**Product: palm-sized quadcopter with a video camera**

**Who and why**
- For hobby pilots who want to film from the air, indoors and on calm days outside, with a craft small enough to carry in a bag.
- Crashes are part of learning, so it must be light, tough and repairable.

**Size, mass and power**
- 100,000 a year.
- Within 190 × 190 mm with the propellers turning, and 55 mm high.
- 41 g ready to fly with the camera, of which the camera may take 7 g.
- One 3.7 V rechargeable cell, charged outside the craft. Hover at 9.6 W for 0.12 h (about 7 minutes).
- Full-throttle thrust at least 1.3 times the weight at 3.7 V.

**Use**
- Radio control on the licence-free 2.4 GHz band, to 100 m in the open.
- Video goes to a standard microSD card (15 × 11 × 1 mm). Recording is started from the transmitter.
- One airframe serves versions with and without the camera.
- The pilot can tell nose from tail in flight.

**Toughness, safety and service**
- Takes a push of 8 N, up or down, at any motor.
- A blocked rotor stops within 0.5 s at any state of charge.
- Works from 5 to 40 °C, in dry and humid climates.
- Cell and card change without tools. A worn motor changes without soldering.

**Maker**
- A toy and small-electronics firm with a toolroom, plastics and rubber moulding, metal stamping, turning, die cutting, printing and circuit assembly. It buys motors, cells, optics, connectors, wire, fasteners and carbon sections from regular suppliers.

# The design

**What 41 g allows**

Four small motors at 3.3 g and a 9.5 g cell already take 22.8 g. The structure, electronics and camera have 18 g left, so walls stay near 0.6 to 1 mm and both circuit boards are 0.6 mm thick.

The parts come to about 47 g, and wiring and small board components add about 3 g. I therefore size the lift for 50 g; the missed mass target stays open until the buyer answers the question below.

**Propellers the motors can turn**

Each rotor lifts 12.5 g in hover. I choose a 7 × 20 mm coreless motor giving 1 mN m per ampere, with a 68 mm propeller pressed straight on its 1 mm shaft. By estimate, hover takes 0.8 mN m at 12,000 rpm, against a rated 1.0 mN m.

Two other diameters lose with this motor:
- **92 mm**, about the largest that fits in 190 mm. Torque at equal thrust grows with diameter: 0.8 × 92/68 = 1.08 mN m, above the rating just to hover.
- **45 mm**. Speed rises with the inverse square of diameter, to 27,400 rpm. That needs 2.87 V of back-EMF plus 0.93 V of resistive drop, more than the cell's nominal 3.7 V.

At full throttle each motor draws 1.13 A. The cell and its plug lose 0.26 V, and each motor circuit has 1.76 Ω, so speed is (3.7 − 0.26 − 1.13 × 1.76)/0.001 = 1,450 rad/s, or about 14,000 rpm. Estimated thrust there is 17 g a rotor. The torque, 1.13 mN m, is above the rating, so full throttle is for bursts.

The motors stand 73 mm from the centre, which leaves 35 mm between neighbouring propellers and at least 12.5 mm between blade and canopy. Two propellers turn each way, to cancel torque. The front pair is black and the rear pair red, so the pilot can read the heading. In the dark those colours are lost, so the lamps under the arms, which show the craft from below, are white in front and red behind. Resistors of 82 Ω for white and 220 Ω for red give each about 8 mA at 3.7 V.

**Stacking cell and camera**

The cell lies under the frame and the camera under the cell. A camera ahead of the cell would sit about 35 mm off centre; at 7 g it would move the balance 7 × 35/50 = 4.9 mm, and the front rotors would carry nearly a tenth more than their share. Underneath, its centre is about 13 mm forward and the shift is 1.8 mm.

A cell above the electronics would mean lifting the canopy for every charge. Below, it slides in from behind through a cage. Ridges on two flexible tongues hold it.

The camera hangs on a 2 mm foam pad and one three-pole plug, so the bare version simply omits it. The price of the stack is that the camera's lower lip clears the floor by only 1 mm.

**Arms that take a crash and carry wires**

One circuit board shaped as the whole airframe would save parts. A 10 × 1 mm glass-epoxy arm, however, has about an eighth of the bending stiffness of a 3.5 × 5 mm moulded channel (0.83 mm⁴ × 20 GPa against 21 mm⁴ × 6 GPa), and the motion sensor would sit on the flexing piece. A closed carbon tube is stiff, but leads would have to be threaded through before their plugs went on.

I use four separate channels in 30% glass-filled nylon, open underneath, with slanted ribs against twist. The leads are pressed into the groove with plugs fitted, and small nibs hold them there.

An 8 N push at the motor acts 52 mm from the frame socket: 8 × 52 = 416 N mm. On a section modulus of about 7.5 mm³ that is 55 MPa, which moist glass-filled nylon, good for about 100 MPa at room temperature, bears. In the frame, ribs 7 mm deep cross the middle and join opposite sockets. One rib carrying the whole moment alone sees about 75 MPa at the socket and nearly 90 MPa near the middle.

**Holding motors through damp and heat**

Nylon swells and creeps, so a plain press fit would not last. Each motor sits in a pod that touches the can on three lands, 6.9 mm across for a 7.0 mm can, and clears it elsewhere. The ring acts as a spring.

A slotted cup grips the lower end in the same way and carries a silicone foot. A key in the cup enters the motor's end cap, and a barb on the pod's fin holds the cup. Slots in pod and cup let air reach the can.

**Electronics away from the buzz**

The flight board, 30 mm square, floats in four silicone grommets on posts. Its screws tighten on the posts and bite in the arms, so they fix the arms without clamping the board.

A 31 mm wire, a quarter wave at 2.4 GHz, is laid over the board under the plastic canopy. Each motor has its own 3 A plug, against 2.7 A with the rotor held on a full cell. The cell's plug pair is rated 9 A, and 15 A in bursts; all four held on a full cell draw 4 × 4.2 V/1.74 Ω = 9.7 A until the cut-out acts, just over the cell's own 9.5 A. Before release its supplier must confirm that load for 0.2 s, or the controller must limit the throttle. A cleat on the frame pinches the supply leads, so a pull on the plug stays off the board.

One fixed current limit can't catch every blocked rotor. At 1.8 A it would miss a warm held motor near the end of the charge, which draws only 3.0/1.815 = 1.65 A at 3.0 V. In hover a motor gets 1.26 V for back-EMF plus 0.8 × 1.76 = 1.41 V, or 2.67 V; held, it averages only 2.67/1.76 = 1.5 A. The controller therefore allows 0.43 A for each volt a motor gets, which is the voltage at the board times the throttle, and stops all four motors when one exceeds that for 0.2 s. A warm held motor draws 1/1.76 = 0.57 A per volt, whatever the charge; a free one at full throttle draws 1.13/3.44 = 0.33 A per volt. At low throttle the flyback diode's drop lowers the held current, so the limit below hover throttle is still to be worked out. A free rotor starting at full throttle takes longest with a cold motor on a full cell: it drops below the limit at 1,330 rad/s, by estimate after 150 g mm² × 1,330 rad/s / 1.5 mN m = 0.13 s.

**Making 100,000 a year**

At this volume the hard plastic pieces are injection moulded:
- Glass-filled nylon where stiffness counts: frame and arms.
- Plain nylon where pieces snap or grip: pods, cups, lamp holders, cage, camera case and propellers.
- Polypropylene for the canopy, which must flex over the arms.

Moulding asks for draft on the deep walls, and for slides in the frame's sockets and the pods. Crush ribs in the arm sockets take up the scatter between tools. The feet are pressed in silicone and the pad is die cut. Motors, cell, lamps, connectors, lens module and screws are bought.

**Assembly and motor changes**

Each arm is built first: pod, boom and screw, then motor, cup and foot, then the lamp in its holder, white for a front arm and red for a rear one. The arms slide into the frame, the cage is screwed below, and the board goes on top. The camera, canopy, propellers and cell follow. A tail on the frame lets the canopy latch only with its cell opening to the rear.

To change a motor, lift the canopy, unplug motor and lamp, free the lamp holder with tweezers, peel out the leads, release the fin's barb, and pull off propeller, cup and motor.

**Check against the brief**

- **Size, 190 × 190 × 55 mm:** met, 171.2 × 171.2 × 46.6 mm.
- **Mass, 41 g:** missed, at about 50 g. Motors and cell leave too little for a repairable airframe: a third of the other 27 g would have to go. Question to the buyer before release: may it weigh 50 g and hover at 10.4 W?
- **Camera, 7 g:** about 5 g by estimate; to be weighed.
- **Hover power, 9.6 W:** missed. At 50 g the estimate is 2.8 A × 3.7 V = 10.4 W. The excess comes from the mass.
- **Flight time, 0.12 h:** to be tested. 0.38 Ah/2.8 A = 0.136 h to empty, so the target uses nearly nine tenths of the charge.
- **Thrust, 1.3 times weight:** 4 × 17/50 = 1.36 by estimate; to be tested.
- **Radio, 100 m:** to be tested.
- **Recording on microSD, started by radio:** provided by the card socket and a trigger lead; to be tested.
- **Versions with and without the camera:** met, since only the pad and one plug join it to the airframe.
- **Nose from tail:** the propeller colours show it in good light, and the white and red lamps in the dark; both to be tested at a distance, the lamps also on a nearly empty cell, when the white pair dims.
- **8 N push:** the boom holds on paper. The frame ribs, at nearly 90 MPa, aren't shown to: the tray's share of the moment and the strength of moist nylon at 40 °C must be worked out, and the 0.9 mm ribs thickened if these fall short. Pod, sockets and screws to be tested.
- **Crashes:** two screws free a broken boom; toughness to be shown in drop tests.
- **Blocked rotor:** on paper the cut-out acts after 0.2 s at any charge from hover throttle up, since a held motor draws 0.57 A per volt against a limit of 0.43 A. To be tested at part and full throttle on full and nearly empty cells. The test must also show that a free rotor spinning up doesn't trip it, since it stops all four.
- **Climate:** motor grip and cell retention to be tested with dry and moist nylon at 5 and 40 °C, as are the cell's output in the cold and the motors' temperature in the heat.
- **Service:** met for card and motors: the card comes out by hand, and motors are on plugs. The pull that frees the cell is to be tested.

design.py (build123d, millimetres) builds the pieces and their assembly, and ends with product, the parts list, where each made piece names the folder of its shop programs. Its other words: bodies: what moves as one, the first standing still; joins: how the copies of a body hold; joints: a tree, each at 0 in the pose drawn; cables: drawn only; order: each copy with the way it comes from, and how far; show: about six seconds of the product at work; yearly: how many are made in a year; spec: the ratings, loads, sizes and flows of such a product; drives: what moves each axis; tools: tool points with their payload; balances: it walks, flies, swims or balances. Part 1 of 2:

FILE: design.py
"""Micro camera quadcopter: four coreless motors on moulded booms, a domed canopy, and a video camera under the cell."""
import math

from build123d import *


# The nose points to -y. Heights are above the floor. The pieces of an arm have their origin on the floor
# under the motor, with +x pointing outward along the boom.
ON_BASE = (Align.CENTER, Align.CENTER, Align.MIN)
DRAFT = 1
FINE_DRAFT = 0.6
LEAD_IN = 0.3
GRIP = 0.04
CAN_GRIP, CAN_PLAY = 0.1, 0.15  # pod and cup grip the can on three lands and clear it between them, so their rings give like springs
SLACK = 0.2  # between two mouldings that must latch or close
GLUE_GAP = 0.1
SEAT_PLAY, CRUSH_RIB_D, CRUSH = 0.2, 0.5, 0.03  # a moulded seat clears its piece and holds it on crush ribs, each pressed in so far

# Leads: diameters over the sleeve
ARM_WIRE, CAMERA_WIRE, SUPPLY_WIRE = 0.6, 0.8, 1.3  # AWG 28, 28 and 22
SLEEVES = {"green": "#0c8a68", "red": "#c81e2a"}

# Layout
ARM_R = 73
ARMS = {"front left": 225, "front right": 315, "rear right": 45, "rear left": 135}
FRONT_BLADE_ANGLE, REAR_BLADE_ANGLE = 38, 43

# Thread-forming screws
PILOT_D, CLEAR_D = 1.1, 1.5  # for 1.4 screws
CASE_PILOT_D, CASE_CLEAR_D = 0.95, 1.4  # for 1.2 screws
POD_SCREW_L, BOARD_SCREW_L, BOARD_WASHER_D = 5, 8, 4.4  # each passes freely through its socket and bites in the boom alone

# Boom: a channel, open underneath
BOOM_W, BOOM_H, BOOM_CORNER = 3.5, 5, 0.4
BOOM_WALL, BOOM_BOSS_L, GROOVE_H = 0.8, 3, 1.3  # the leads lie in the groove, under ribs and boss
TRUSS_START, TRUSS_PITCH, TRUSS_BAY_L, TRUSS_BAYS = 12.9, 4.8, 7, 7  # bays between slanted ribs
NIB_BAYS, NIB_GAP = (1, 3, 5), 1.15  # pairs of nibs pinch the leads into the groove
BOOM_Z = 27.5
BOOM_ROOT_R, BOOM_L = 13, 52
BOOM_END = BOOM_ROOT_R + BOOM_L - ARM_R

# Motor: coreless, 7 x 20, shaft 1
MOTOR_D, MOTOR_L, MOTOR_TOP = 7, 20, 29.5
SHAFT_D, SHAFT_OUT, SHAFT_IN = 1, 6.8, 20.6
CAN_WALL, NOSE_D, NOSE_H = 0.35, 2.5, 0.5
SLEEVE_D, SLEEVE_L, BUSH_D, BUSH_L = 2.3, 15.5, 1.8, 1.6
MAGNET_D, MAGNET_L = 5, 14
COIL_D, COIL_WALL, COIL_TOP, COIL_L, COIL_HUB_T = 6, 0.35, 1.5, 16, 1.2
COMMUTATOR_D, COMMUTATOR_L = 1.7, 2.6
CAP_L, CAP_SPIGOT, CAP_FLOOR, BRUSH_T = 2.6, 1.5, 1.4, 0.15
THRUST_D, END_PLAY = 1.6, 0.1  # a boss on the winding's hub and a pip on the end cap leave the rotor so much play each way
CAP_NOTCH_W, CAP_NOTCH_H, CAP_NOTCH_R = 1.2, 1, 2.9  # takes the key of the cup
MOTOR_FOOT = MOTOR_TOP - MOTOR_L - CAP_L

# Pod
POD_TOP, POD_BOTTOM, POD_R = 31, 19, 4.6
RIB_T, RIB_PITCH, RIB_EDGE = 1.5, 3.5, 0.5
SLOT_INNER, SLOT_OUTER = -4.7, (6.2, 6.8, 6.8)
PLATE_REACH = 7.2
RIBS = [(PLATE_REACH, 4.4), (7.4, 2.6), (7.9, 2.6), (7.9, 2.6)]  # from the top: reach, and width of the blunt end
WEB_R, WEB_REACH, WEB_END_W = 4, 6.8, 2.3
COLLAR_D, COLLAR_H, COLLAR_BORE, COLLAR_EDGE = 4.6, 1.7, 3, 0.35
SOCKET_END, SOCKET_W, SOCKET_BOTTOM = -15.5, 5.5, 24
BLOCK_END, BLOCK_W = -9.5, 4.7
TUNNEL_W, TUNNEL_H, TUNNEL_Z = 2.8, 3.4, 21.6  # takes the lamp holder's prongs
SHAFTWAY_X, SHAFTWAY_W = (-7, -5.3), 3.5  # the leads rise here, and the prongs catch behind its shoulders
SLIT_W = 1.4  # open underneath from shaftway to mouth: the leads are laid in with their plugs on
POD_SCREW_X, POD_BOSS_D, POD_BOSS_Y = -12.7, 2.9, 3.9
MARK_D, FIN_MARK_D, MARK_DEPTH = 2.4, 1.5, 0.1
FIN_T, FIN_WEB, FIN_RIM, FIN_EDGE = 2, 0.8, 0.9, 0.3
FIN_INNER, FIN_TIP_Z, FIN_TIP_W = 4.6, 2.7, 1.6
FIN_NECK, FIN_KNEE, FIN_KNEE_H, FIN_BELLY = (8.7, 26.4), (11.5, 24.4), 1, (9.3, 13.2)
FIN_HOLES = [(9.1, 21.8, 1.7), (7.7, 15.4, 1.9), (6.5, 9, 1.5)]  # x, z, width
FIN_HOLE_L, FIN_HOLE_LEAN = 4.4, 10
FIN_MARKS = [(9.1, 18.5), (7.1, 12.1)]
CATCH_X, CATCH_W, CATCH_Z = 3.9, 1.2, (4.9, 6.3)  # the fin's barb, in a pocket of the cup

# Lamp (3 mm LED) and its holder
LAMP_X, LAMP_D, LAMP_L, LAMP_FLANGE_D, LAMP_FLANGE_T = -13.4, 3, 4.3, 3.8, 1
LAMP_PITCH, LAMP_LEG, LAMP_LEG_L = 2.54, 0.5, 1.2  # legs clipped
HOLDER_W, HOLDER_WALL, HOLDER_BOTTOM = 5.3, 0.6, 19.2
LAMP_HOLE_D, LAMP_GRIP = 3.05, 0.08  # the flange is pressed into a ring
PRONG_Y, PRONG_BARB, PRONG_NOSE = 0.75, 0.35, 1
LAMP_SEAT_Z = HOLDER_BOTTOM + HOLDER_WALL

# Motor cup and foot
CUP_D, CUP_TOP, CUP_SHOULDER, CUP_BOTTOM = 8.8, 12.8, 3.9, 2.4
CUP_CHIN_D = (7.3, 6.3)
CUP_WELL_D, CUP_FLOOR = 5.4, 0.8
CUP_SLOT_Z, CUP_SLOT_H, CUP_LAND = (7.8, 10.7), 1.3, 1.5
DUCT_W, DUCT_REACH, DUCT_BOTTOM, DUCT_WALL = 2.7, 5.3, 3.9, 0.7
FOOT_D = 5.2
FOOT_NECK_D, FOOT_HEAD_D, FOOT_HEAD_H = 2.6, 3.4, 1.1

# Propeller
PROP_D, HUB_D, HUB_NECK_D, HUB_H, HUB_Z = 68, 4.5, 3.5, 4.2, 33.3
HUB_BORE, HUB_BORE_L = 0.97, MOTOR_TOP + SHAFT_OUT - HUB_Z  # the shaft's end stops the hub 0.6 above the collar
# radius, leading edge (y, z), trailing edge (y, z), thickness; z from the underside of the hub
BLADE = [
    (1.2, (1.6, 3.1), (-1.6, 0.5), 1.2),
    (5, (2.1, 3.1), (-2.3, 0.4), 1.0),
    (10, (2.9, 3.0), (-3.4, 0.3), 0.9),
    (16, (3.6, 2.9), (-4.3, 0.3), 0.8),
    (22, (4.0, 2.9), (-4.4, 0.6), 0.75),
    (27, (4.1, 2.9), (-3.8, 1.1), 0.7),
    (30.5, (3.7, 2.9), (-3.0, 1.5), 0.7),
    (32.6, (2.1, 2.6), (-2.3, 1.8), 0.65),
    (PROP_D / 2, (0.2, 2.2), (-1.4, 2.0), 0.6),
]
BLADE_CAMBER, BLADE_EDGE = 0.04, 0.4

# Canopy
CANOPY_R, CANOPY_RIM, CANOPY_TOP = 26.5, 22.4, 46.5
CANOPY_WALL = 0.6
CANOPY_WAIST, CANOPY_SHOULDER = (25.8, 37.4), (15.2, CANOPY_TOP)  # the curve's two handles: radius, height
PIP_D, PIP_H = 1.6, 0.1
NOTCH_W, NOTCH_THROAT, NOTCH_MOUTH, NOTCH_BARB_H = 3.8, 2.8, 3.6, 0.6
HATCH_W, HATCH_TOP = 26, 23.9  # the cell passes under the rear rim
KEYWAY_W, KEYWAY_TOP = 1.6, 27.2  # takes the frame's tail

# Cell: lithium polymer pouch 752530
CELL_W, CELL_T = 25, 7.5
CELL_L, CELL_TAPE_L, CELL_FRONT, CELL_SWELL, CELL_NOSE_R = 30, 2, -15, 0.3, 1.1
CELL_Z = 15.9

# Frame
FRAME_WALL, TRAY_W, TRAY_H, DECK_HOLE_W, CROSS_T = 0.8, 26.3, 4.5, 20, 0.9
FRAME_SOCKET_R, FRAME_SOCKET_WALL = 21, 1
STOP_W, STOP_DROP, RUNNER_X, RUNNER_L = 20, 1.7, 10.4, 26
TAIL_T, TAIL_END, TAIL_END_H = 1, 27.3, 2.2
CLEAT_X, CLEAT_Y, CLEAT_W, CLEAT_T, CLEAT_PINCH = 19, 5.1, 3.4, 1.2, 0.1
CAGE_SCREW_X, CAGE_SCREW_Y, CAGE_BOSS_D, CAGE_BOSS_H = 15.6, 10.6, 2.8, 3.2
DECK_Z, FRAME_TOP, FRAME_TURN = BOOM_Z - BOOM_H / 2 - FRAME_SOCKET_WALL, BOOM_Z + BOOM_H / 2 + FRAME_SOCKET_WALL, 45

# Cage for the cell
CAGE_W, CAGE_BOTTOM, CAGE_CORNER, CAGE_WALL = 28, 15, 1.3, 0.7
CAGE_L, HOOP_L, FLOOR_W, RAIL_H, FENCE_L, FENCE_H = 26.4, 4.8, 10, 1.2, 6, 0.8
CAGE_EAR_D, CAGE_EAR_T = 3, 0.9
LIP_W, LIP_H = 16, 0.6
TONGUE_X, TONGUE_W, TONGUE_END, RIDGE_H, RIDGE_TOP_L, RIDGE_ANGLE = 7, 3.5, 21.5, 1.5, 0.5, 60

# Flight board
BOARD_W, BOARD_T, BOARD_CORNER, BOARD_HOLE_AT = 30, 0.6, 3.5, 11.5
PAD_BORE, PAD_NECK_D, PAD_D, PAD_UNDER, PAD_OVER = 3.2, 4, 5.4, 1.8, 0.9
BOARD_Z = FRAME_TOP + PAD_UNDER
BOARD_TOP = BOARD_Z + BOARD_T
POST_TOP = BOARD_TOP + PAD_OVER
BOARD_SCREW_R = BOARD_HOLE_AT * math.sqrt(2)
SUPPLY_HOLES, SUPPLY_HOLE_D = [(10.6, 6.5), (10.6, 3.7)], 1.2
AERIAL_AT, AERIAL_HOLE_D, AERIAL_D, AERIAL_L, AERIAL_BEND, AERIAL_TURN = (-6.5, 13.3), 0.7, 0.6, 31, 2.5, 15

# Molex PicoBlade 1.25 right-angle sockets and plugs for lamps and camera; plain housings without their contacts
PIN_PITCH, PIN_D, PIN_HOLE_D = 1.25, 0.35, 0.5
JACK_MARGIN, JACK_FRONT, JACK_BACK, JACK_H, JACK_WALL, JACK_DEPTH = 1.5, 4.45, 1.05, 3.5, 0.45, 3
PLUG_OUT = 0.95
LAMP_JACK_OFFSET, CAMERA_JACK_OFFSET = -0.55, 5.4

# Molex Pico-EZmate 1.2 sockets and plugs for the motors, mated from above; plain housings without their contacts
FLAT_PITCH, FLAT_W, FLAT_BACK, FLAT_FRONT, FLAT_H, FLAT_WALL = 1.2, 4.2, 2, 2.5, 1.55, 0.35
ARM_JACK_OFFSET, ARM_JACK_INSET = -5.9, 2.8

# BT2.0 in-line pair for the cell; plain housings of about their size
SUPPLY_PITCH, SUPPLY_W, SUPPLY_H, SUPPLY_L, SUPPLY_DEPTH, SUPPLY_WALL = 2.6, 6.2, 3.2, 8, 3.5, 0.5
SUPPLY_AT = (3, 37, 20.4)  # the middle of the socket's mouth: the pair hangs free on its leads, behind the canopy and under its rim

# Camera
CASE_W, CASE_BOTTOM, CASE_SEAM, CASE_TOP, CASE_FRONT = 26.4, 3.3, 9, 13, -24
CASE_L, CASE_WALL, CASE_CORNER, CASE_EDGE, CASE_BOSS_D = 31.5, 0.6, 1, 0.4, 2.6
CASE_Y = CASE_FRONT + CASE_L / 2
CHEEK_W, CHEEK_L, CHEEK_CORNER, CHEEK_BOTTOM, CHEEK_TOP = 3.2, 6, 0.7, 4, 11.4
PEG_D, PEG_L, PEG_Y, PEG_PLAY = 1.3, 1.5, -28.6, 0.15
FLUTE_D, FLUTE_DEPTH = 2.4, 0.35
LUG_X, LUG_D, LUG_YS, LUG_EAR_T, LUG_WELL_D = 12.2, 4.4, (-19.5, -1.5), 1.2, 2.6
EAR_REACH, EAR_Y, EAR_L, EAR_Z = 16.8, 4, 3, (7, 11.2)
POST_D, POST_X, POST_YS = 1.6, 8.8, (-21, 5)
ENTRY_X, ENTRY_W, ENTRY_END = 0.2, 4.2, -17.9  # a notch open to the seam: the lid goes on over the soldered leads
HOOD_W, HOOD_BOTTOM, HOOD_TOP, HOOD_FRONT, HOOD_BACK = 19.4, 1, 14.2, -32.6, -24.1
HOOD_FACE, HOOD_CHIN_Z, HOOD_BROW, HOOD_NOTCH_R = -32, 4.5, 1.8, 3.5
TAB_W, TAB_L, TAB_H, TAB_WEDGE, TAB_CRUSH = 1.6, 3.2, 2.4, 4, 0.05  # the pockets close in by this angle, and bite so far into each face
LOOP_W, LOOP_H, LOOP_L, LOOP_GAP_W, LOOP_GAP_H = 8.6, 2.5, 5, 5.8, 1.6
LENS_Z, LENS_BOSS_D, LENS_BOSS_H, LENS_CONE_D, LENS_EYE_D = 7.8, 8.9, 1.6, 3.5, 1.4
BARREL_D, BARREL_L, SENSOR_W, SENSOR_L = 6.6, 3.2, 8, 2.6
RIBBON_W, RIBBON_END_W, RIBBON_T, RIBBON_Z, RIBBON_END = 6, 12.5, 0.2, 6.4, -17.6
RIBBON_SOCKET_W, RIBBON_SOCKET_L, RIBBON_SOCKET_H, RIBBON_DEPTH = 16.1, 5.6, 2, 3  # Hirose FH12-24S
STATUS_AT, STATUS_D = (-6, -20), 1.4  # window over the recording lamp
RECORDER_W, RECORDER_L, RECORDER_CORNER, RECORDER_Z = 19.6, 30, 1, 7.4
RECORDER_HOLES, RECORDER_HOLE_D = [(-1.6, -21.4), (-1.6, -20), (-1.6, -18.6)], 0.6
CARD_W, CARD_L, CARD_T = 11, 15, 0.7  # microSD
CARD_SOCKET_W, CARD_SOCKET_L, CARD_SOCKET_H, CARD_SOCKET_X, CARD_SOCKET_REAR = 13.85, 15.95, 1.7, -0.4, 6.15  # Hirose DM3AT, push-push
CARD_OUT = 1.6  # out of its socket when latched; a push lets it spring out 4 further
NAIL_W, NAIL_H = 7, 3.4  # window round the card's end
CARD_Z = RECORDER_Z + BOARD_T + CARD_SOCKET_H / 2
TAPE_W, TAPE_T, TAPE_CORNER = 24, 2, 2
TAPE_L, TAPE_Y = 22, -4


def make_boom():
    """The leads are laid into the groove from below. Slanted ribs above it stiffen the channel against twisting; each screw has a solid boss, away from the leads."""
    bottom, inner, depth = Plane.XY.offset(-BOOM_H / 2), BOOM_W - 2 * BOOM_WALL, BOOM_H - BOOM_WALL
    roof = inner - 2 * depth * math.tan(math.radians(FINE_DRAFT))
    root_screw, tip_screw = BOARD_SCREW_R - BOOM_ROOT_R, ARM_R + POD_SCREW_X - BOOM_ROOT_R
    bays = [TRUSS_START + k * TRUSS_PITCH for k in range(TRUSS_BAYS)]
    with BuildPart() as boom:
        with BuildSketch(bottom):
            Rectangle(BOOM_L, BOOM_W, align=(Align.MIN, Align.CENTER))
        extrude(amount=BOOM_H, taper=FINE_DRAFT)
        fillet(boom.edges().filter_by(Axis.X), BOOM_CORNER)
        ends = boom.faces().sort_by(Axis.X)
        chamfer(ends[0].edges() + ends[-1].edges(), LEAD_IN - 0.1)
        with BuildSketch(bottom):  # groove
            with Locations((root_screw + BOOM_BOSS_L / 2, 0)):
                Rectangle(BOOM_L, inner, align=(Align.MIN, Align.CENTER))
        extrude(amount=GROOVE_H, taper=FINE_DRAFT, mode=Mode.SUBTRACT)
        with BuildSketch(bottom.offset(depth)):  # pockets
            for k, x in enumerate(bays):
                y = roof / 2 * (-1) ** k
                Polygon(*[(x - TRUSS_BAY_L / 2, -y), (x + TRUSS_BAY_L / 2, -y), (x, y)][::(-1) ** k], align=None)
            fillet(vertices(), SLACK)
            for start, end in ((-1, root_screw - BOOM_BOSS_L / 2), (root_screw + BOOM_BOSS_L / 2, TRUSS_START - TRUSS_BAY_L / 2), (tip_screw + BOOM_BOSS_L / 2, BOOM_L + 1)):
                with Locations((start, 0)):
                    Rectangle(end - start, roof, align=(Align.MIN, Align.CENTER))
        extrude(amount=-depth, taper=-FINE_DRAFT, mode=Mode.SUBTRACT)
        with BuildSketch(bottom):  # nibs
            with Locations(*[(bays[k], side * inner / 2) for k in NIB_BAYS for side in (1, -1)]):
                Circle((inner - NIB_GAP) / 2)
        extrude(amount=BOOM_H - BOOM_WALL / 2, taper=-FINE_DRAFT)
        with BuildSketch(Plane.XZ):  # the pod's screw, from either side
            with Locations((tip_screw, 0)):
                Circle(PILOT_D / 2)
        extrude(amount=BOOM_W, both=True, mode=Mode.SUBTRACT)
        with BuildSketch():  # the board's screw draws the root up into its socket
            with Locations((root_screw, 0)):
                Circle(PILOT_D / 2)
        extrude(amount=BOOM_H, both=True, mode=Mode.SUBTRACT)
    return boom.part


def boom_seat(mouth, floor):
    """The room for a boom between two places along x: a lead-in at the mouth, and two crush ribs on each wall."""
    way, lean = math.copysign(1, floor - mouth), math.tan(math.radians(FINE_DRAFT))
    opening, stand = 2 * abs(floor - mouth) * lean, CRUSH_RIB_D / 2 - CRUSH
    ribs = [(BOOM_W / 2 - BOOM_CORNER - 0.2, z * (BOOM_H / 2 + stand)) for z in (1, -1)]
    ribs += [(BOOM_W / 2 - (z + BOOM_H / 2) * lean + stand, z) for z in (BOOM_H / 4, -BOOM_H / 4)]
    with BuildPart() as seat:
        for x, more in ((mouth, LEAD_IN + opening), (mouth + way * LEAD_IN, opening), (floor, 0)):
            with BuildSketch(Plane.YZ.offset(x)):
                with Locations((0, BOOM_Z)):
                    Rectangle(BOOM_W + SEAT_PLAY + more, BOOM_H + SEAT_PLAY + more)
        loft(ruled=True)
        with BuildSketch(Plane.YZ.offset(floor)):
            with Locations(*[(side * y, BOOM_Z + z) for y, z in ribs for side in (1, -1)]):
                Circle(CRUSH_RIB_D / 2)
        extrude(amount=mouth + 2 * way * LEAD_IN - floor, mode=Mode.SUBTRACT)
    return seat.part


def can_seat(mouth, floor):
    """The room for the 7 mm can between two heights: a clear bore with three flat lands, and a lead-in."""
    way, r = math.copysign(1, floor - mouth), (MOTOR_D - CAN_GRIP) / 2
    with BuildPart() as seat:
        with BuildSketch(Plane.XY.offset(mouth)):
            Circle((MOTOR_D + CAN_PLAY) / 2)
            RegularPolygon(r, 3, major_radius=False, rotation=180, mode=Mode.INTERSECT)
        extrude(amount=floor - mouth)
        with BuildSketch(Plane.XZ):
            Polygon((0, mouth), (r + LEAD_IN, mouth), (r - LEAD_IN, mouth + 2 * way * LEAD_IN), (0, mouth + 2 * way * LEAD_IN), align=None)
        revolve(axis=Axis.Z)
    return seat.part


def rib_plan(z, r, reach, end_w):
    """A ring round the motor, drawn out on tangents to a blunt end on the fin."""
    corner = Vector(reach, end_w / 2)
    touch = math.atan2(corner.Y, corner.X) + math.acos(r / corner.length)
    x, y = r * math.cos(touch), r * math.sin(touch)
    with BuildSketch(Plane.XY.offset(z)) as plan:
        with BuildLine():
            Polyline((x, -y), (reach, -end_w / 2), (reach, end_w / 2), (x, y))
            ThreePointArc((x, y), (-r, 0), (x, -y))
        make_face()
    return plan.sketch


def pod_rib(k):
    """The k-th rib from the top, with rounded edges; the slots and the draft pare its two faces."""
    with BuildPart() as rib:
        extrude(rib_plan(POD_TOP - k * RIB_PITCH + 0.1, POD_R, *RIBS[k]), -RIB_T - 0.2)
        fillet(rib.edges().filter_by(Axis.Z, reverse=True), RIB_EDGE)
    return rib.part


def pod_head():
    """Ribbed barrel, boom socket and lead block, before the slots and bores."""
    with BuildPart() as head:
        with BuildSketch(Plane.YZ):
            with Locations((0, (POD_TOP + SOCKET_BOTTOM + 0.1) / 2)):
                Rectangle(SOCKET_W, POD_TOP + 0.1 - SOCKET_BOTTOM)
            fillet(vertices().group_by(Axis.Y)[-1], RIB_EDGE + 0.1)
        extrude(amount=SOCKET_END)
        with Locations((BLOCK_END / 2, 0, POD_BOTTOM)):
            Box(-BLOCK_END, BLOCK_W, SOCKET_BOTTOM - POD_BOTTOM, align=ON_BASE)
        extrude(rib_plan(POD_BOTTOM + RIB_T / 2, WEB_R, WEB_REACH, WEB_END_W), POD_TOP - POD_BOTTOM - RIB_T)
        for k in range(len(RIBS)):
            add(pod_rib(k))
        with BuildSketch(Plane.XZ):
            with Locations((0, (POD_TOP + POD_BOTTOM) / 2)):
                Rectangle(-4 * SOCKET_END, POD_TOP - POD_BOTTOM)
        extrude(amount=POD_R + 1, both=True, taper=FINE_DRAFT, mode=Mode.INTERSECT)
    return head.part


def make_pod():
    with BuildPart() as pod:
        with BuildSketch(Plane.XZ) as fin:
            with BuildLine():
                knee_low, tip_out = (FIN_KNEE[0], FIN_KNEE[1] - FIN_KNEE_H), (FIN_INNER + FIN_TIP_W, FIN_TIP_Z)
                Polyline((FIN_INNER, FIN_TIP_Z), (FIN_INNER, MOTOR_TOP), (PLATE_REACH, MOTOR_TOP))
                ThreePointArc((PLATE_REACH, MOTOR_TOP), FIN_NECK, FIN_KNEE)
                Line(FIN_KNEE, knee_low)
                ThreePointArc(knee_low, FIN_BELLY, tip_out)
                Line(tip_out, (FIN_INNER, FIN_TIP_Z))
            make_face()
            fillet(fin.vertices().group_by(Axis.Y)[0] + fin.vertices().group_by(Axis.X)[-1], 2 * FIN_EDGE)
        extrude(amount=FIN_T / 2, both=True)
        fillet([e for e in pod.edges().filter_by(Axis.Y, reverse=True) if e.center().Z < MOTOR_TOP - 0.1], FIN_EDGE)
        for side in (1, -1):  # the web lies sunk inside a rim
            with BuildSketch(Plane.XZ.offset(side * FIN_WEB / 2)):
                with BuildLine():
                    top, knee = (FIN_INNER + FIN_RIM, FIN_NECK[1]), (FIN_KNEE[0] - FIN_RIM, FIN_KNEE[1] - FIN_KNEE_H + 0.3)
                    low = (FIN_INNER + FIN_RIM + 0.5, FIN_TIP_Z + 2.8)
                    Polyline(low, (top[0], low[1]), top, (FIN_NECK[0] - FIN_RIM - 0.3, FIN_NECK[1]), knee)
                    ThreePointArc(knee, (FIN_BELLY[0] - FIN_RIM, FIN_BELLY[1]), low)
                make_face()
            extrude(amount=side * FIN_T, mode=Mode.SUBTRACT)
        with BuildSketch(Plane.XZ):
            for x, z, width in FIN_HOLES:
                with Locations((x, z)):
                    Ellipse(width / 2, FIN_HOLE_L / 2, rotation=-FIN_HOLE_LEAN)
        extrude(amount=FIN_T, both=True, mode=Mode.SUBTRACT)
        with BuildSketch(Plane.XZ):  # ejector pads on the web
            with Locations(*FIN_MARKS):
                Circle(FIN_MARK_D / 2)
        extrude(amount=FIN_WEB / 2 + MARK_DEPTH, both=True)
        add(pod_head())
        for k, outer in enumerate(SLOT_OUTER):  # cooling slots between the ribs
            with BuildSketch(Plane.XZ):
                with Locations(((SLOT_INNER + outer) / 2, POD_TOP - RIB_T / 2 - RIB_PITCH * (k + 0.5))):
                    SlotOverall(outer - SLOT_INNER, RIB_PITCH - RIB_T - 0.1)
            extrude(amount=POD_R + 0.1, both=True, taper=-FINE_DRAFT, mode=Mode.SUBTRACT)
        with Locations((0, 0, MOTOR_TOP)):
            Cylinder(COLLAR_D / 2, POD_TOP + COLLAR_H - MOTOR_TOP, align=ON_BASE)
        fillet(pod.faces().sort_by(Axis.Z)[-1].edges(), COLLAR_EDGE)
        with BuildSketch(Plane.XZ):
            with Locations((POD_SCREW_X, BOOM_Z)):
                Circle(POD_BOSS_D / 2)
        extrude(amount=-POD_BOSS_Y)
        with BuildSketch(Plane.XZ):
            with Locations((POD_SCREW_X, BOOM_Z)):
                Circle(CLEAR_D / 2)
        extrude(amount=-POD_BOSS_Y, mode=Mode.SUBTRACT)
        with BuildSketch(Plane.XZ.offset(SOCKET_W / 2)):  # ejector mark opposite the screw
            with Locations((POD_SCREW_X, BOOM_Z)):
                Circle(MARK_D / 2)
        extrude(amount=-MARK_DEPTH, mode=Mode.SUBTRACT)
        add(pod_motor_room(), mode=Mode.SUBTRACT)
        add(pod_boom_room(), mode=Mode.SUBTRACT)
        with BuildSketch(Plane.XZ):  # keeps cup and motor in, and steadies the fin; a fingernail under the fin's tip lets it go
            root = FIN_INNER + FIN_EDGE
            Polygon((root, CATCH_Z[0]), (FIN_INNER - 0.1, CATCH_Z[0]), (CATCH_X, CATCH_Z[1] - 0.4), (CATCH_X, CATCH_Z[1]), (root, CATCH_Z[1]), align=None)
        extrude(amount=CATCH_W / 2, both=True)
    return pod.part


def pod_motor_room():
    """What is cored from below: the seat for the 7 mm can, the collar's bore and the way up for the leads."""
    mouth = POD_BOTTOM + 0.1
    with BuildPart() as room:
        Cylinder((MOTOR_D - CAN_GRIP) / 2 + LEAD_IN, mouth, align=ON_BASE)
        add(can_seat(mouth, MOTOR_TOP))
        with Locations((0, 0, MOTOR_TOP)):
            Cone(COLLAR_BORE / 2, COLLAR_BORE / 2 - 0.05, POD_TOP + COLLAR_H - MOTOR_TOP, align=ON_BASE)
        with Locations((sum(SHAFTWAY_X) / 2, 0, 0)):
            Box(SHAFTWAY_X[1] - SHAFTWAY_X[0], SHAFTWAY_W, POD_BOTTOM, align=ON_BASE)
        extrude(room.faces().filter_by(Plane.XY).filter_by_position(Axis.Z, POD_BOTTOM, POD_BOTTOM)[0], BOOM_Z + BOOM_H / 2 - POD_BOTTOM, taper=FINE_DRAFT)
    return room.part


def pod_boom_room():
    """What is cored along the arm: the boom's seat, the slit for the leads and the lamp holder's tunnel."""
    end, top = sum(SHAFTWAY_X) / 2, BOOM_Z - BOOM_H / 2 + GROOVE_H + SLACK
    with BuildPart() as room:
        add(boom_seat(SOCKET_END, BOOM_END))
        with BuildSketch(Plane.YZ.offset(end)):
            with Locations((0, top)):
                Rectangle(SLIT_W, top - POD_BOTTOM + SLACK, align=(Align.CENTER, Align.MAX))
        extrude(amount=SOCKET_END - end, taper=-FINE_DRAFT)
        with Locations(((BLOCK_END + end) / 2, 0, TUNNEL_Z)):
            Box(end - BLOCK_END, TUNNEL_W, TUNNEL_H)
    return room.part


def make_mirrored_pod():
    with BuildPart() as pod:
        add(mirror(make_pod(), Plane.XZ, mode=Mode.PRIVATE))
    return pod.part


def make_lamp_holder():
    def outline(z, inset):
        with BuildSketch(Plane.XY.offset(z)) as plan:
            with Locations((LAMP_X, 0)):
                Circle(HOLDER_W / 2 - inset)
                Rectangle(BLOCK_END - LAMP_X - inset, HOLDER_W - 2 * inset, align=(Align.MIN, Align.CENTER))
        return plan.sketch

    with BuildPart() as holder:
        extrude(outline(SOCKET_BOTTOM, 0), HOLDER_BOTTOM - SOCKET_BOTTOM, taper=FINE_DRAFT)
        extrude(outline(SOCKET_BOTTOM, HOLDER_WALL), LAMP_SEAT_Z - SOCKET_BOTTOM, taper=FINE_DRAFT, mode=Mode.SUBTRACT)
        with BuildSketch(Plane.XY.offset(LAMP_SEAT_Z)):  # grips the flange of a 3 mm LED
            with Locations((LAMP_X, 0)):
                Circle((HOLDER_W - HOLDER_WALL / 2) / 2)
                Circle((LAMP_FLANGE_D - LAMP_GRIP) / 2, mode=Mode.SUBTRACT)
        extrude(amount=LAMP_FLANGE_T + LEAD_IN)
        with Locations((LAMP_X, 0, LAMP_SEAT_Z + LAMP_FLANGE_T)):
            Cone((LAMP_FLANGE_D - LAMP_GRIP) / 2, LAMP_FLANGE_D / 2 + 0.1, LEAD_IN, align=ON_BASE, mode=Mode.SUBTRACT)
        with Locations((LAMP_X, 0, HOLDER_BOTTOM)):
            Cylinder(LAMP_HOLE_D / 2, 2 * HOLDER_WALL, align=ON_BASE, mode=Mode.SUBTRACT)
        low, back, catch, root = TUNNEL_Z - (TUNNEL_H - GLUE_GAP) / 2, PRONG_Y + HOLDER_WALL, SHAFTWAY_X[0], BLOCK_END - HOLDER_WALL / 2
        with BuildSketch(Plane.XY.offset(low)):  # two prongs snap into the pod; tweezers in the shaftway let them go
            Polygon((root, PRONG_Y), (catch + PRONG_NOSE, PRONG_Y), (catch + PRONG_NOSE, back - 0.15), (catch + LEAD_IN, back + PRONG_BARB),
                    (catch + 0.05, back + PRONG_BARB), (catch + 0.05, back), (root, back), align=None)
            mirror(about=Plane.YZ.rotated((0, 0, 90)))
        extrude(amount=TUNNEL_H - GLUE_GAP)
        with Locations((root, 0, low)):
            Box(2 * HOLDER_WALL, 2 * PRONG_Y, SOCKET_BOTTOM - low, align=ON_BASE, mode=Mode.SUBTRACT)
    return holder.part


def make_lamp():
    with BuildPart() as lamp:
        Cylinder(LAMP_FLANGE_D / 2, LAMP_FLANGE_T, align=ON_BASE)
        with BuildSketch(Plane.XZ):
            with BuildLine():
                Polyline((0, -LAMP_L), (0, 0), (LAMP_D / 2, 0), (LAMP_D / 2, LAMP_D / 2 - LAMP_L))
                RadiusArc((LAMP_D / 2, LAMP_D / 2 - LAMP_L), (0, -LAMP_L), LAMP_D / 2)
            make_face()
        revolve(axis=Axis.Z)
        with Locations((LAMP_PITCH / 2, 0, LAMP_FLANGE_T), (-LAMP_PITCH / 2, 0, LAMP_FLANGE_T)):
            Box(LAMP_LEG, LAMP_LEG, LAMP_LEG_L, align=ON_BASE)
    return lamp.part


def cup_room():
    """The seat for the 7 mm can, the well under it, the foot's hole and the duct for the leads."""
    floor, ledge = CUP_BOTTOM + CUP_FLOOR, CUP_WELL_D / 2 + 0.3
    with BuildPart() as room:
        with BuildSketch(Plane.XZ):
            Polygon((0, CUP_BOTTOM), (FOOT_NECK_D / 2, CUP_BOTTOM), (FOOT_NECK_D / 2, floor), (CUP_WELL_D / 2 - 0.3, floor), (CUP_WELL_D / 2, CUP_SHOULDER + 0.7),
                    (ledge, MOTOR_FOOT), (0, MOTOR_FOOT), align=None)
        revolve(axis=Axis.Z)
        add(can_seat(CUP_TOP, MOTOR_FOOT))
        with Locations((ledge + 0.05, 0, MOTOR_FOOT)):  # a key takes the motor's torque, and the fin's barb takes the cup's
            Box(1, CAP_NOTCH_W - SLACK, CAP_NOTCH_H - SLACK, align=(Align.MIN, Align.CENTER, Align.MIN), mode=Mode.SUBTRACT)
        with BuildSketch(Plane.XY.offset(CUP_TOP)):
            Rectangle(DUCT_REACH - DUCT_WALL + 0.05, DUCT_W - 2 * DUCT_WALL + 0.1, align=(Align.MAX, Align.CENTER))
        extrude(amount=DUCT_BOTTOM + DUCT_WALL - CUP_TOP, taper=FINE_DRAFT)
    return room.part


def cup_slots():
    """Two rows of four round-ended slots, with lands on the x and y axes."""
    with BuildPart() as slots:
        for plane, mode, taper in ((Plane.XZ, Mode.ADD, -FINE_DRAFT), (Plane.YZ, Mode.INTERSECT, 0)):
            height = CUP_SLOT_H + (0 if taper else 0.15)
            with BuildSketch(plane):
                with Locations(*[(side * (CUP_LAND + CUP_D) / 2, z) for side in (1, -1) for z in CUP_SLOT_Z]):
                    SlotOverall(CUP_D, height)
            extrude(amount=CUP_D / 2 + 0.2, both=True, taper=taper, mode=mode)
    return slots.part


def cup_pocket():
    """Takes the fin's barb."""
    with BuildPart() as pocket:
        with Locations((CATCH_X - SLACK / 2, 0, sum(CATCH_Z) / 2)):
            Box(CUP_D / 2, CATCH_W + SLACK, CATCH_Z[1] - CATCH_Z[0] + 2 * SLACK, align=(Align.MIN, Align.CENTER, Align.CENTER))
    return pocket.part


def make_motor_cup():
    with BuildPart() as cup:
        with BuildSketch(Plane.XZ):
            Polygon((0, CUP_BOTTOM), (CUP_CHIN_D[1] / 2, CUP_BOTTOM + 0.05), (CUP_CHIN_D[0] / 2, CUP_SHOULDER), (CUP_D / 2 - 0.3, CUP_SHOULDER + 0.05), (CUP_D / 2, CUP_SHOULDER + 0.4),
                    (CUP_D / 2, CUP_TOP - 0.05), (0, CUP_TOP), align=None)
        revolve(axis=Axis.Z)
        add(cup_slots(), mode=Mode.SUBTRACT)
        with Locations((-DUCT_REACH / 2 - 1, 0, DUCT_BOTTOM)):
            Box(DUCT_REACH - 2, DUCT_W, CUP_TOP - 0.05 - DUCT_BOTTOM, align=ON_BASE)
        fillet(cup.edges().filter_by(Axis.Z).group_by(Axis.X)[0], 0.5)
        add(cup_room(), mode=Mode.SUBTRACT)
        add(cup_pocket(), mode=Mode.SUBTRACT)
    return cup.part


def make_foot():
    floor = CUP_BOTTOM + CUP_FLOOR
    with BuildPart() as foot:
        with BuildSketch(Plane.XZ):
            with BuildLine():
                Polyline((FOOT_D / 2, CUP_BOTTOM), (FOOT_NECK_D / 2, CUP_BOTTOM), (FOOT_NECK_D / 2, floor), (FOOT_HEAD_D / 2, floor), (FOOT_HEAD_D / 2, floor + 0.3),
                         (FOOT_NECK_D / 2 - 0.2, floor + FOOT_HEAD_H), (0, floor + FOOT_HEAD_H), (0, 0))
                TangentArc((0, 0), (FOOT_D / 2, CUP_BOTTOM), tangent=(1, 0))
            make_face()
        revolve(axis=Axis.Z)
    return foot.part


def blade_line(row, lift):
    """Points across a blade from its leading to its trailing edge: lift 1 on the back, -1 on the face, 0 on the camber line."""
    r, (y0, z0), (y1, z1), thickness = row
    points = []
    for f, full in ((0, 0), (0.15, 0.7), (0.4, 1), (0.75, 0.75), (1, 0)):
        camber = 4 * BLADE_CAMBER * (y0 - y1) * f * (1 - f)
        points.append((y0 + (y1 - y0) * f, z0 + (z1 - z0) * f + camber + lift * (BLADE_EDGE + (thickness - BLADE_EDGE) * full) / 2))
    return points


def blade():
    with BuildPart() as part:
        for row in BLADE:
            back, face = blade_line(row, 1), blade_line(row, -1)
            with BuildSketch(Plane.YZ.offset(row[0])):
                with BuildLine():
                    Spline(*back)
                    Line(back[-1], face[-1])
                    Spline(*face[::-1])
                    Line(face[0], back[0])
                make_face()
        loft()
    return part.part


def hub_step():
    """Under each blade's root the hub steps in to a neck."""
    _, leading, trailing, _ = BLADE[0]
    with BuildPart() as step:
        with BuildSketch(Plane.YZ):
            Polygon((-HUB_D, 0), (HUB_D, 0), (HUB_D, leading[1]), leading, trailing, (-HUB_D, trailing[1]), align=None)
        extrude(amount=HUB_D)
        Cone(HUB_NECK_D / 2, HUB_NECK_D / 2 + 0.1, HUB_H, align=ON_BASE, mode=Mode.SUBTRACT)
    return step.part


def make_propeller_ccw():
    with BuildPart() as prop:
        Cylinder(HUB_D / 2, HUB_H, align=ON_BASE)
        fillet(prop.edges().sort_by(Axis.Z)[-1], 0.5)
        with PolarLocations(0, 2):
            add(hub_step(), mode=Mode.SUBTRACT)
        with PolarLocations(0, 2):
            add(blade())
        Cylinder(HUB_BORE / 2, HUB_BORE_L, align=ON_BASE, mode=Mode.SUBTRACT)  # presses on the 1 mm shaft
        Cone(SHAFT_D / 2 + LEAD_IN, SHAFT_D / 2 - 0.1, LEAD_IN + 0.1, align=ON_BASE, mode=Mode.SUBTRACT)
    return prop.part


def make_propeller_cw():
    with BuildPart() as prop:
        add(mirror(make_propeller_ccw(), Plane.XZ, mode=Mode.PRIVATE))
    return prop.part


def ring(outer_d, inner_d, bottom, top):
    with BuildPart() as part:
        with BuildSketch(Plane.XY.offset(bottom)):
            Circle(outer_d / 2)
            if inner_d:
                Circle(inner_d / 2, mode=Mode.SUBTRACT)
        extrude(amount=top - bottom)
    return part.part


# The motor's pieces, except the bush, have their origin on the front face of the can.
def make_motor_can():
    with BuildPart() as can:
        add(ring(MOTOR_D, 0, -MOTOR_L, 0))
        fillet(can.edges().sort_by(Axis.Z)[-1], 0.3)
        add(ring(NOSE_D, 0, 0, NOSE_H))
        add(ring(MOTOR_D - 2 * CAN_WALL, 0, -MOTOR_L, -CAN_WALL), mode=Mode.SUBTRACT)
        add(ring(SLEEVE_D, 0, -SLEEVE_L, 0))  # carries the magnet and both bushes
        add(ring(BUSH_D, 0, -SLEEVE_L, NOSE_H), mode=Mode.SUBTRACT)
    return can.part


def make_motor_magnet():
    with BuildPart() as magnet:
        add(ring(MAGNET_D, SLEEVE_D, -SLEEVE_L, MAGNET_L - SLEEVE_L))
        chamfer(magnet.edges().filter_by(GeomType.CIRCLE).group_by(SortBy.RADIUS)[-1], 0.15)
    return magnet.part


def make_motor_bush():
    return ring(BUSH_D, SHAFT_D + 0.03, 0, BUSH_L)


def make_motor_end_cap():
    with BuildPart() as cap:
        add(ring(MOTOR_D, 0, -MOTOR_L - CAP_L, -MOTOR_L))
        chamfer(cap.edges().sort_by(Axis.Z)[0], LEAD_IN)
        add(ring(MOTOR_D - 2 * CAN_WALL, 0, -MOTOR_L, CAP_SPIGOT - MOTOR_L))
        add(ring(MAGNET_D, 0, CAP_FLOOR - MOTOR_L - CAP_L, 0), mode=Mode.SUBTRACT)
        add(ring(THRUST_D, 0, -MOTOR_L - CAP_L, -SHAFT_IN - END_PLAY))  # the shaft's end rests here, and bears here when a propeller is pressed on
        with Locations((CAP_NOTCH_R, 0, -MOTOR_L - CAP_L)):
            Box(1, CAP_NOTCH_W, CAP_NOTCH_H, align=(Align.MIN, Align.CENTER, Align.MIN), mode=Mode.SUBTRACT)
        with Locations(*[(0, side * (COMMUTATOR_D + BRUSH_T + 0.04) / 2, CAP_SPIGOT / 2 - MOTOR_L) for side in (1, -1)]):  # the two brushes
            Box(MAGNET_D, BRUSH_T, CAP_SPIGOT / 2)
    return cap.part


def make_motor_shaft():
    with BuildPart() as shaft:
        add(ring(SHAFT_D, 0, -SHAFT_IN, SHAFT_OUT))
        chamfer(shaft.edges().filter_by(GeomType.CIRCLE), 0.1)
    return shaft.part


def make_motor_winding():
    foot = -COIL_TOP - COIL_L
    with BuildPart() as winding:
        add(ring(COIL_D, COIL_D - 2 * COIL_WALL, foot, -COIL_TOP))
        add(ring(COIL_D, SHAFT_D, foot, foot + COIL_HUB_T))
        add(ring(THRUST_D, SHAFT_D, foot, -SLEEVE_L - END_PLAY))  # carries the propeller's lift to the lower bush
        add(ring(COMMUTATOR_D, SHAFT_D, foot - COMMUTATOR_L, foot))
    return winding.part


def dome(inset):
    """The canopy's body, set in from its outer face."""
    rim, crown = (CANOPY_R - inset, CANOPY_RIM), (0, CANOPY_TOP - inset)
    with BuildPart() as body:
        with BuildSketch(Plane.XZ):
            with BuildLine():
                Bezier(rim, (CANOPY_WAIST[0] - inset, CANOPY_WAIST[1] - 0.55 * inset), (CANOPY_SHOULDER[0] - 0.55 * inset, CANOPY_SHOULDER[1] - inset), crown)
                Polyline(crown, (0, CANOPY_RIM), rim)
            make_face()
        revolve(axis=Axis.Z)
    return body.part


def canopy_notches():
    """Four keyholes: the arch rests on a boom's upper corners, and two barbs close under it."""
    under, r = BOOM_Z - BOOM_H / 2 - 0.03, NOTCH_W / 2
    spring = BOOM_Z + BOOM_H / 2 - BOOM_CORNER - math.sqrt((r - BOOM_CORNER) ** 2 - (BOOM_W / 2 - BOOM_CORNER) ** 2)
    side = [(NOTCH_MOUTH / 2, CANOPY_RIM), (NOTCH_THROAT / 2, under - NOTCH_BARB_H), (NOTCH_THROAT / 2, under - 0.15), (r + 0.05, under + 0.1), (r, spring)]
    with BuildPart() as notches:
        for angle in ARMS.values():
            with BuildSketch(Plane.YZ.rotated((0, 0, angle)).offset(FRAME_SOCKET_R)):
                with BuildLine():
                    Polyline(*[(-y, z) for y, z in side[::-1]], *side)
                    ThreePointArc((r, spring), (0, spring + r), (-r, spring))
                make_face()
            extrude(amount=CANOPY_R + 1 - FRAME_SOCKET_R)
    return notches.part


def canopy_hatch():
    """The way in for the cell, with a keyway above it: turned any other way, the rim lands on the frame's tail and the canopy won't latch."""
    side = [(HATCH_W / 2 + 0.5, CANOPY_RIM), (HATCH_W / 2, HATCH_TOP), (KEYWAY_W, HATCH_TOP), (KEYWAY_W / 2, KEYWAY_TOP)]
    with BuildPart() as hatch:
        with BuildSketch(Plane.XZ.offset(-CANOPY_R - 1)):
            Polygon(*side, *[(-x, z) for x, z in side[::-1]], align=None)
        extrude(amount=CANOPY_R / 3)
    return hatch.part


def make_canopy():
    with BuildPart() as canopy:
        add(dome(0))
        add(ring(PIP_D, 0, CANOPY_TOP - CANOPY_WALL / 2, CANOPY_TOP + PIP_H))  # the gate's mark
        add(dome(CANOPY_WALL), mode=Mode.SUBTRACT)
        add(canopy_notches(), mode=Mode.SUBTRACT)
        add(canopy_hatch(), mode=Mode.SUBTRACT)
    return canopy.part

def frame_tail():
    """A blade behind the tray that keys the canopy, in the craft's axes."""
    root = TRAY_W / 2 - FRAME_WALL / 2
    with BuildPart() as tail:
        with BuildSketch(Plane.XY.offset(DECK_Z)):
            with Locations((0, root)):
                Rectangle(TAIL_T, TAIL_END - root, align=(Align.CENTER, Align.MIN))
        extrude(amount=FRAME_TOP - DECK_Z, taper=FINE_DRAFT)
        with BuildSketch(Plane.YZ):
            Polygon((root + FRAME_WALL, FRAME_TOP), (TAIL_END, DECK_Z + TAIL_END_H), (TAIL_END, FRAME_TOP), align=None)
        extrude(amount=TAIL_T, both=True, mode=Mode.SUBTRACT)
    return tail.part


def make_frame():
    """Drawn with its sockets on the x and y axes; the craft's own axes lie at 45 degrees to them.
    Two crossed ribs, as deep as the sockets, carry each arm's bending to the opposite arm and keep the tray from twisting; the tray's walls take a knock from the side."""
    cell_top, craft, side_view = CELL_Z + CELL_T, Plane.XY.rotated((0, 0, -FRAME_TURN)), Plane.YZ.rotated((0, 0, -FRAME_TURN))
    with BuildPart() as frame:
        with BuildSketch(craft.offset(DECK_Z)):  # tray
            Rectangle(TRAY_W, TRAY_W)
        extrude(amount=FRAME_TOP - DECK_Z, taper=FINE_DRAFT)
        with BuildSketch(craft.offset(FRAME_TOP)):
            Rectangle(TRAY_W - 2 * FRAME_WALL - 0.15, TRAY_W - 2 * FRAME_WALL - 0.15)
        extrude(amount=DECK_Z + FRAME_WALL - FRAME_TOP, taper=FINE_DRAFT, mode=Mode.SUBTRACT)
        with BuildSketch(craft.offset(DECK_Z + TRAY_H)):  # the front and side walls are lower than the rear one, which carries the tail
            with Locations((0, -2 * FRAME_WALL)):
                Rectangle(TRAY_W + FRAME_WALL, TRAY_W)
        extrude(amount=FRAME_TOP - DECK_Z - TRAY_H, mode=Mode.SUBTRACT)
        with BuildSketch(craft.offset(DECK_Z)):
            Rectangle(DECK_HOLE_W, DECK_HOLE_W)
            Circle(BOOM_ROOT_R - 2 * FRAME_WALL, mode=Mode.INTERSECT)
        extrude(amount=FRAME_WALL, mode=Mode.SUBTRACT)
        with BuildSketch(Plane.XY.offset(DECK_Z)):  # crossed ribs
            with PolarLocations(0, 2, angular_range=180):
                Rectangle(2 * BOOM_ROOT_R - FRAME_WALL, CROSS_T)
        extrude(amount=FRAME_TOP - DECK_Z, taper=FINE_DRAFT)
        with BuildSketch(Plane.XY.offset(DECK_Z)):  # boom sockets
            with PolarLocations(FRAME_SOCKET_R, len(ARMS)):
                Rectangle(FRAME_SOCKET_R - BOOM_ROOT_R + FRAME_WALL + 0.1, BOOM_W + 2 * FRAME_SOCKET_WALL + 0.1, align=(Align.MAX, Align.CENTER))
        extrude(amount=FRAME_TOP - DECK_Z, taper=FINE_DRAFT)
        with BuildSketch(Plane.XY.offset(FRAME_TOP)):  # posts for the board's grommets; the screws tighten on them, not on the board
            with PolarLocations(BOARD_SCREW_R, len(ARMS)):
                Circle(PAD_BORE / 2)
        extrude(amount=POST_TOP - FRAME_TOP, taper=FINE_DRAFT)
        with BuildSketch(Plane.XY.offset(BOOM_Z)):
            with PolarLocations(BOARD_SCREW_R, len(ARMS)):
                Circle(CLEAR_D / 2)
        extrude(amount=POST_TOP - BOOM_Z, mode=Mode.SUBTRACT)
        with BuildSketch(craft.offset(DECK_Z)):  # bosses for the cage's screws
            with GridLocations(2 * CAGE_SCREW_X, 2 * CAGE_SCREW_Y, 2, 2):
                Circle(CAGE_BOSS_D / 2)
        extrude(amount=CAGE_BOSS_H, taper=FINE_DRAFT)
        with BuildSketch(craft.offset(DECK_Z)):
            with GridLocations(2 * CAGE_SCREW_X, 2 * CAGE_SCREW_Y, 2, 2):
                Circle(CASE_PILOT_D / 2)
        extrude(amount=CAGE_BOSS_H, mode=Mode.SUBTRACT)
        with PolarLocations(0, len(ARMS)):
            add(boom_seat(FRAME_SOCKET_R, BOOM_ROOT_R), mode=Mode.SUBTRACT)
        with BuildSketch(craft.offset(DECK_Z)):  # runners hold the cell down from nose to tail
            with Locations((RUNNER_X, 0), (-RUNNER_X, 0)):
                SlotOverall(RUNNER_L, FRAME_WALL - 0.1, rotation=90)
        extrude(amount=cell_top + CELL_SWELL - DECK_Z, taper=3 * DRAFT)
        with BuildSketch(side_view):  # a wide stop cups the upper edge of the cell's nose
            front, root, drop, roof = CELL_FRONT - FRAME_WALL, FRAME_WALL / 2 - TRAY_W / 2, cell_top - STOP_DROP, cell_top + CELL_SWELL
            Polygon((root, roof), (root, DECK_Z + FRAME_WALL), (front, DECK_Z + FRAME_WALL / 2), (front, drop), (CELL_FRONT, drop), (CELL_FRONT, roof), align=None)
            fillet(vertices().sort_by_distance((CELL_FRONT, roof))[0], CELL_NOSE_R + CELL_SWELL)
            fillet(vertices().group_by(Axis.Y)[0], FRAME_WALL / 3)
        extrude(amount=STOP_W / 2, both=True)
        with BuildSketch(craft.offset(DECK_Z)):  # a cleat pinches the supply leads, so that a pull on the plug doesn't reach the board
            with Locations((TRAY_W / 2 - FRAME_WALL / 2, CLEAT_Y)):
                Rectangle(CLEAT_X + 2 * SUPPLY_WIRE - TRAY_W / 2 + FRAME_WALL / 2, CLEAT_W, align=(Align.MIN, Align.CENTER))
            with Locations((CLEAT_X + 1.5 * SUPPLY_WIRE, CLEAT_Y)):
                SlotOverall(4 * SUPPLY_WIRE, SUPPLY_WIRE - CLEAT_PINCH, mode=Mode.SUBTRACT)
            fillet(vertices().group_by(Axis.X)[-1], LEAD_IN + 0.1)
        extrude(amount=CLEAT_T)
        add(frame_tail(), rotation=(0, 0, -FRAME_TURN))
    return frame.part


def cage_windows():
    """The cage's open sides, between its hoops."""
    with BuildPart() as windows:
        with BuildSketch(Plane.XY.offset(DECK_Z - RAIL_H)):
            with Locations(*[(side * (CAGE_W + FLOOR_W) / 2, 0) for side in (1, -1)]):
                Rectangle(CAGE_W, CAGE_L - 2 * HOOP_L)
        extrude(amount=CAGE_BOTTOM + RAIL_H - DECK_Z, taper=-FINE_DRAFT)
    return windows.part


def make_cage():
    """Takes a 752530 cell. Two hoops, a floor strip and two rails, screwed under the frame."""
    inner, cell_rear = CAGE_W / 2 - CAGE_WALL, CELL_FRONT + CELL_L + CELL_TAPE_L + SLACK / 2
    with BuildPart() as cage:
        with BuildSketch(Plane.XY.offset(DECK_Z)):
            Rectangle(CAGE_W, CAGE_L)
        extrude(amount=CAGE_BOTTOM - DECK_Z, taper=FINE_DRAFT)
        fillet(cage.faces().sort_by(Axis.Z)[0].edges().filter_by(Axis.Y), CAGE_CORNER)
        with BuildSketch(Plane.XZ):
            with Locations((0, CELL_Z)):
                Trapezoid(2 * inner, DECK_Z - CELL_Z, 90 - FINE_DRAFT, rotation=180, align=(Align.CENTER, Align.MAX))
            fillet(vertices().group_by(Axis.Y)[0], CAGE_CORNER - CAGE_WALL)
        extrude(amount=CAGE_L, both=True, mode=Mode.SUBTRACT)
        add(cage_windows(), mode=Mode.SUBTRACT)
        with BuildSketch(*[Plane.YZ.offset(x) for x in (TONGUE_X, -TONGUE_X)]):  # the ridges on two tongues keep the cell in, and give to a firm pull
            crest, root = cell_rear + RIDGE_H / math.tan(math.radians(RIDGE_ANGLE)), CAGE_L / 2 - 1
            Polygon((root, CAGE_BOTTOM), (TONGUE_END, CAGE_BOTTOM), (TONGUE_END, CELL_Z - 0.2), (crest + RIDGE_TOP_L, CELL_Z + RIDGE_H), (crest, CELL_Z + RIDGE_H),
                    (cell_rear, CELL_Z), (root, CELL_Z), align=None)
            fillet(vertices().group_by(Axis.Y)[-1], LEAD_IN)
        extrude(amount=TONGUE_W / 2, both=True)
        with BuildSketch(Plane.YZ):  # a low lip cups the lower edge of the cell's nose
            front, top, heel = CELL_FRONT - CAGE_WALL, CELL_Z + LIP_H, CELL_FRONT + CELL_NOSE_R
            Polygon((front, CAGE_BOTTOM), (-root, CAGE_BOTTOM), (-root, CELL_Z), (heel, CELL_Z), (heel, top), (front, top), align=None)
            with Locations((heel, CELL_Z + CELL_NOSE_R)):
                Circle(CELL_NOSE_R, mode=Mode.SUBTRACT)
            fillet(vertices().group_by(Axis.Y)[-1], SLACK)
        extrude(amount=LIP_W / 2, both=True)
        with BuildSketch(Plane.XY.offset(DECK_Z)):  # ears for the screws
            for side in (1, -1):
                for y in (CAGE_SCREW_Y, -CAGE_SCREW_Y):
                    with Locations((side * (inner + CAGE_SCREW_X + CAGE_EAR_D / 2 + 0.1) / 2, y)):
                        RectangleRounded(CAGE_SCREW_X + CAGE_EAR_D / 2 - inner - 0.1, HOOP_L - 1, CAGE_EAR_D / 3)
            with GridLocations(2 * CAGE_SCREW_X, 2 * CAGE_SCREW_Y, 2, 2):
                Circle(CASE_CLEAR_D / 2, mode=Mode.SUBTRACT)
        extrude(amount=-CAGE_EAR_T)
        with BuildSketch(Plane.XY.offset(DECK_Z)):  # fences beside the tray locate the cage
            with GridLocations(CAGE_W - CAGE_WALL, 0, 2, 1):
                Rectangle(CAGE_WALL - 0.05, FENCE_L)
        extrude(amount=FENCE_H, taper=5 * DRAFT)
    return cage.part


def make_cell():
    with BuildPart() as cell:
        with Locations((0, CELL_L / 2, 0)):
            Box(CELL_W, CELL_L, CELL_T, align=ON_BASE)
        fillet(cell.edges().filter_by(Axis.Y), 0.3 * CELL_T)
        fillet(cell.faces().sort_by(Axis.Y)[0].edges(), CELL_NOSE_R)
        with BuildSketch(Plane.XZ):  # the pouch's fold
            with Locations((0, CELL_T / 2)):
                SlotOverall(CELL_W - CELL_T / 2, 0.7)
        extrude(amount=-0.5, mode=Mode.SUBTRACT)
        with Locations((0, CELL_L + CELL_TAPE_L / 2, 0)):  # protection board under tape
            Box(CELL_W - 5, CELL_TAPE_L, CELL_T - 0.5, align=ON_BASE)
        fillet(cell.faces().sort_by(Axis.Y)[-1].edges().filter_by(Axis.Z), 1)
    return cell.part


def jack_place(angle, offset, inset=JACK_FRONT):
    """A socket on the flight board: its pins lie along x, and its leads leave toward +y, over the edge that looks toward angle."""
    return Rot(0, 0, angle - 90) * Pos(-offset, BOARD_W / 2 - inset, BOARD_TOP)


ARM_JACKS = [jack_place(angle + 45, ARM_JACK_OFFSET, ARM_JACK_INSET) for angle in ARMS.values()]
LAMP_JACKS = [jack_place(angle + 45, LAMP_JACK_OFFSET) for angle in ARMS.values()]
CAMERA_JACK = jack_place(270, CAMERA_JACK_OFFSET)


def pin_xs(poles):
    return [(k - (poles - 1) / 2) * PIN_PITCH for k in range(poles)]


def jack(poles):
    width = (poles - 1) * PIN_PITCH + 2 * JACK_MARGIN
    with BuildPart() as part:
        with Locations((0, (JACK_FRONT - JACK_BACK) / 2, 0)):
            Box(width, JACK_FRONT + JACK_BACK, JACK_H, align=ON_BASE)
        add(plug(poles, GRIP), mode=Mode.SUBTRACT)
        with Locations(*[(x, 0, -BOARD_T / 2 - 0.3) for x in pin_xs(poles)]):
            Cylinder(PIN_D / 2, BOARD_T + 0.6)
    return part.part


def plug(poles, less=0):
    width = (poles - 1) * PIN_PITCH + 2 * (JACK_MARGIN - JACK_WALL) - less
    with BuildPart() as part:
        with Locations((0, JACK_FRONT + (PLUG_OUT - JACK_DEPTH) / 2, JACK_H / 2)):
            Box(width, JACK_DEPTH + PLUG_OUT, JACK_H - 2 * JACK_WALL)
        chamfer(part.edges().filter_by(Axis.Y).group_by(Axis.Z)[-1], 0.5)  # keys it
        with Locations((0, JACK_FRONT + PLUG_OUT - 0.3, JACK_H / 2)):  # finger flange
            Box(width + 2 * JACK_WALL, 0.6, JACK_H - 2 * JACK_WALL)
    return part.part


def make_arm_socket():
    with BuildPart() as part:
        with Locations((0, (FLAT_FRONT - FLAT_BACK) / 2, 0)):
            Box(FLAT_W, FLAT_FRONT + FLAT_BACK, FLAT_H - 0.1, align=ON_BASE)
        add(make_arm_plug(GRIP), mode=Mode.SUBTRACT)
        with Locations((0, FLAT_FRONT, FLAT_WALL + SLACK)):  # the leads leave here
            Box(FLAT_PITCH + ARM_WIRE + SLACK, 3 * FLAT_WALL, FLAT_H, align=ON_BASE, mode=Mode.SUBTRACT)
    return part.part


def make_arm_plug(less=0):
    with BuildPart() as part:
        with BuildSketch(Plane.XY.offset(FLAT_WALL)):
            with Locations((0, (FLAT_FRONT - FLAT_BACK) / 2)):
                Rectangle(FLAT_W - 2 * FLAT_WALL - less, FLAT_FRONT + FLAT_BACK - 2 * FLAT_WALL - less)
            chamfer(vertices().group_by(Axis.Y)[0], 0.5)  # keys it
        extrude(amount=FLAT_H - FLAT_WALL)
    return part.part


def make_lamp_socket():
    return jack(2)


def make_lamp_plug():
    return plug(2)


def make_camera_socket():
    return jack(3)


def make_camera_plug():
    return plug(3)


def supply_grip(way):
    """The body of either half of the pair, with finger grooves above and below."""
    with BuildPart() as part:
        with Locations((0, way * SUPPLY_L / 2, 0)):
            Box(SUPPLY_W, SUPPLY_L, SUPPLY_H)
        fillet(part.edges().filter_by(Axis.Y), SUPPLY_WALL)
        with Locations(*[(0, way * (SUPPLY_L - k), side * SUPPLY_H / 2) for k in (1, 2, 3) for side in (1, -1)]):
            Box(SUPPLY_W, SUPPLY_WALL, SUPPLY_WALL, mode=Mode.SUBTRACT)
    return part.part


def make_cell_plug(less=0):
    with BuildPart() as part:
        with Locations((0, -SUPPLY_DEPTH / 2, 0)):
            Box(SUPPLY_W - 2 * SUPPLY_WALL - less, SUPPLY_DEPTH, SUPPLY_H - 2 * SUPPLY_WALL)
        chamfer(part.edges().filter_by(Axis.Y).group_by(Axis.Z)[-1], 0.6)  # keys it
        add(supply_grip(1))
    return part.part


def make_supply_socket():
    with BuildPart() as part:
        add(supply_grip(-1))
        add(make_cell_plug(GRIP), mode=Mode.SUBTRACT)
    return part.part


def make_flight_board():
    pins = [place * Pos(x, 0) for place in LAMP_JACKS for x in pin_xs(2)] + [CAMERA_JACK * Pos(x, 0) for x in pin_xs(3)]
    with BuildPart() as board:
        with BuildSketch():
            RectangleRounded(BOARD_W, BOARD_W, BOARD_CORNER)
            with GridLocations(2 * BOARD_HOLE_AT, 2 * BOARD_HOLE_AT, 2, 2):
                Circle(PAD_NECK_D / 2, mode=Mode.SUBTRACT)
            with Locations(*[(pin.position.X, pin.position.Y) for pin in pins]):
                Circle(PIN_HOLE_D / 2, mode=Mode.SUBTRACT)
            with Locations(*SUPPLY_HOLES):
                Circle(SUPPLY_HOLE_D / 2, mode=Mode.SUBTRACT)
            with Locations(AERIAL_AT):
                Circle(AERIAL_HOLE_D / 2, mode=Mode.SUBTRACT)
        extrude(amount=BOARD_T)
    return board.part
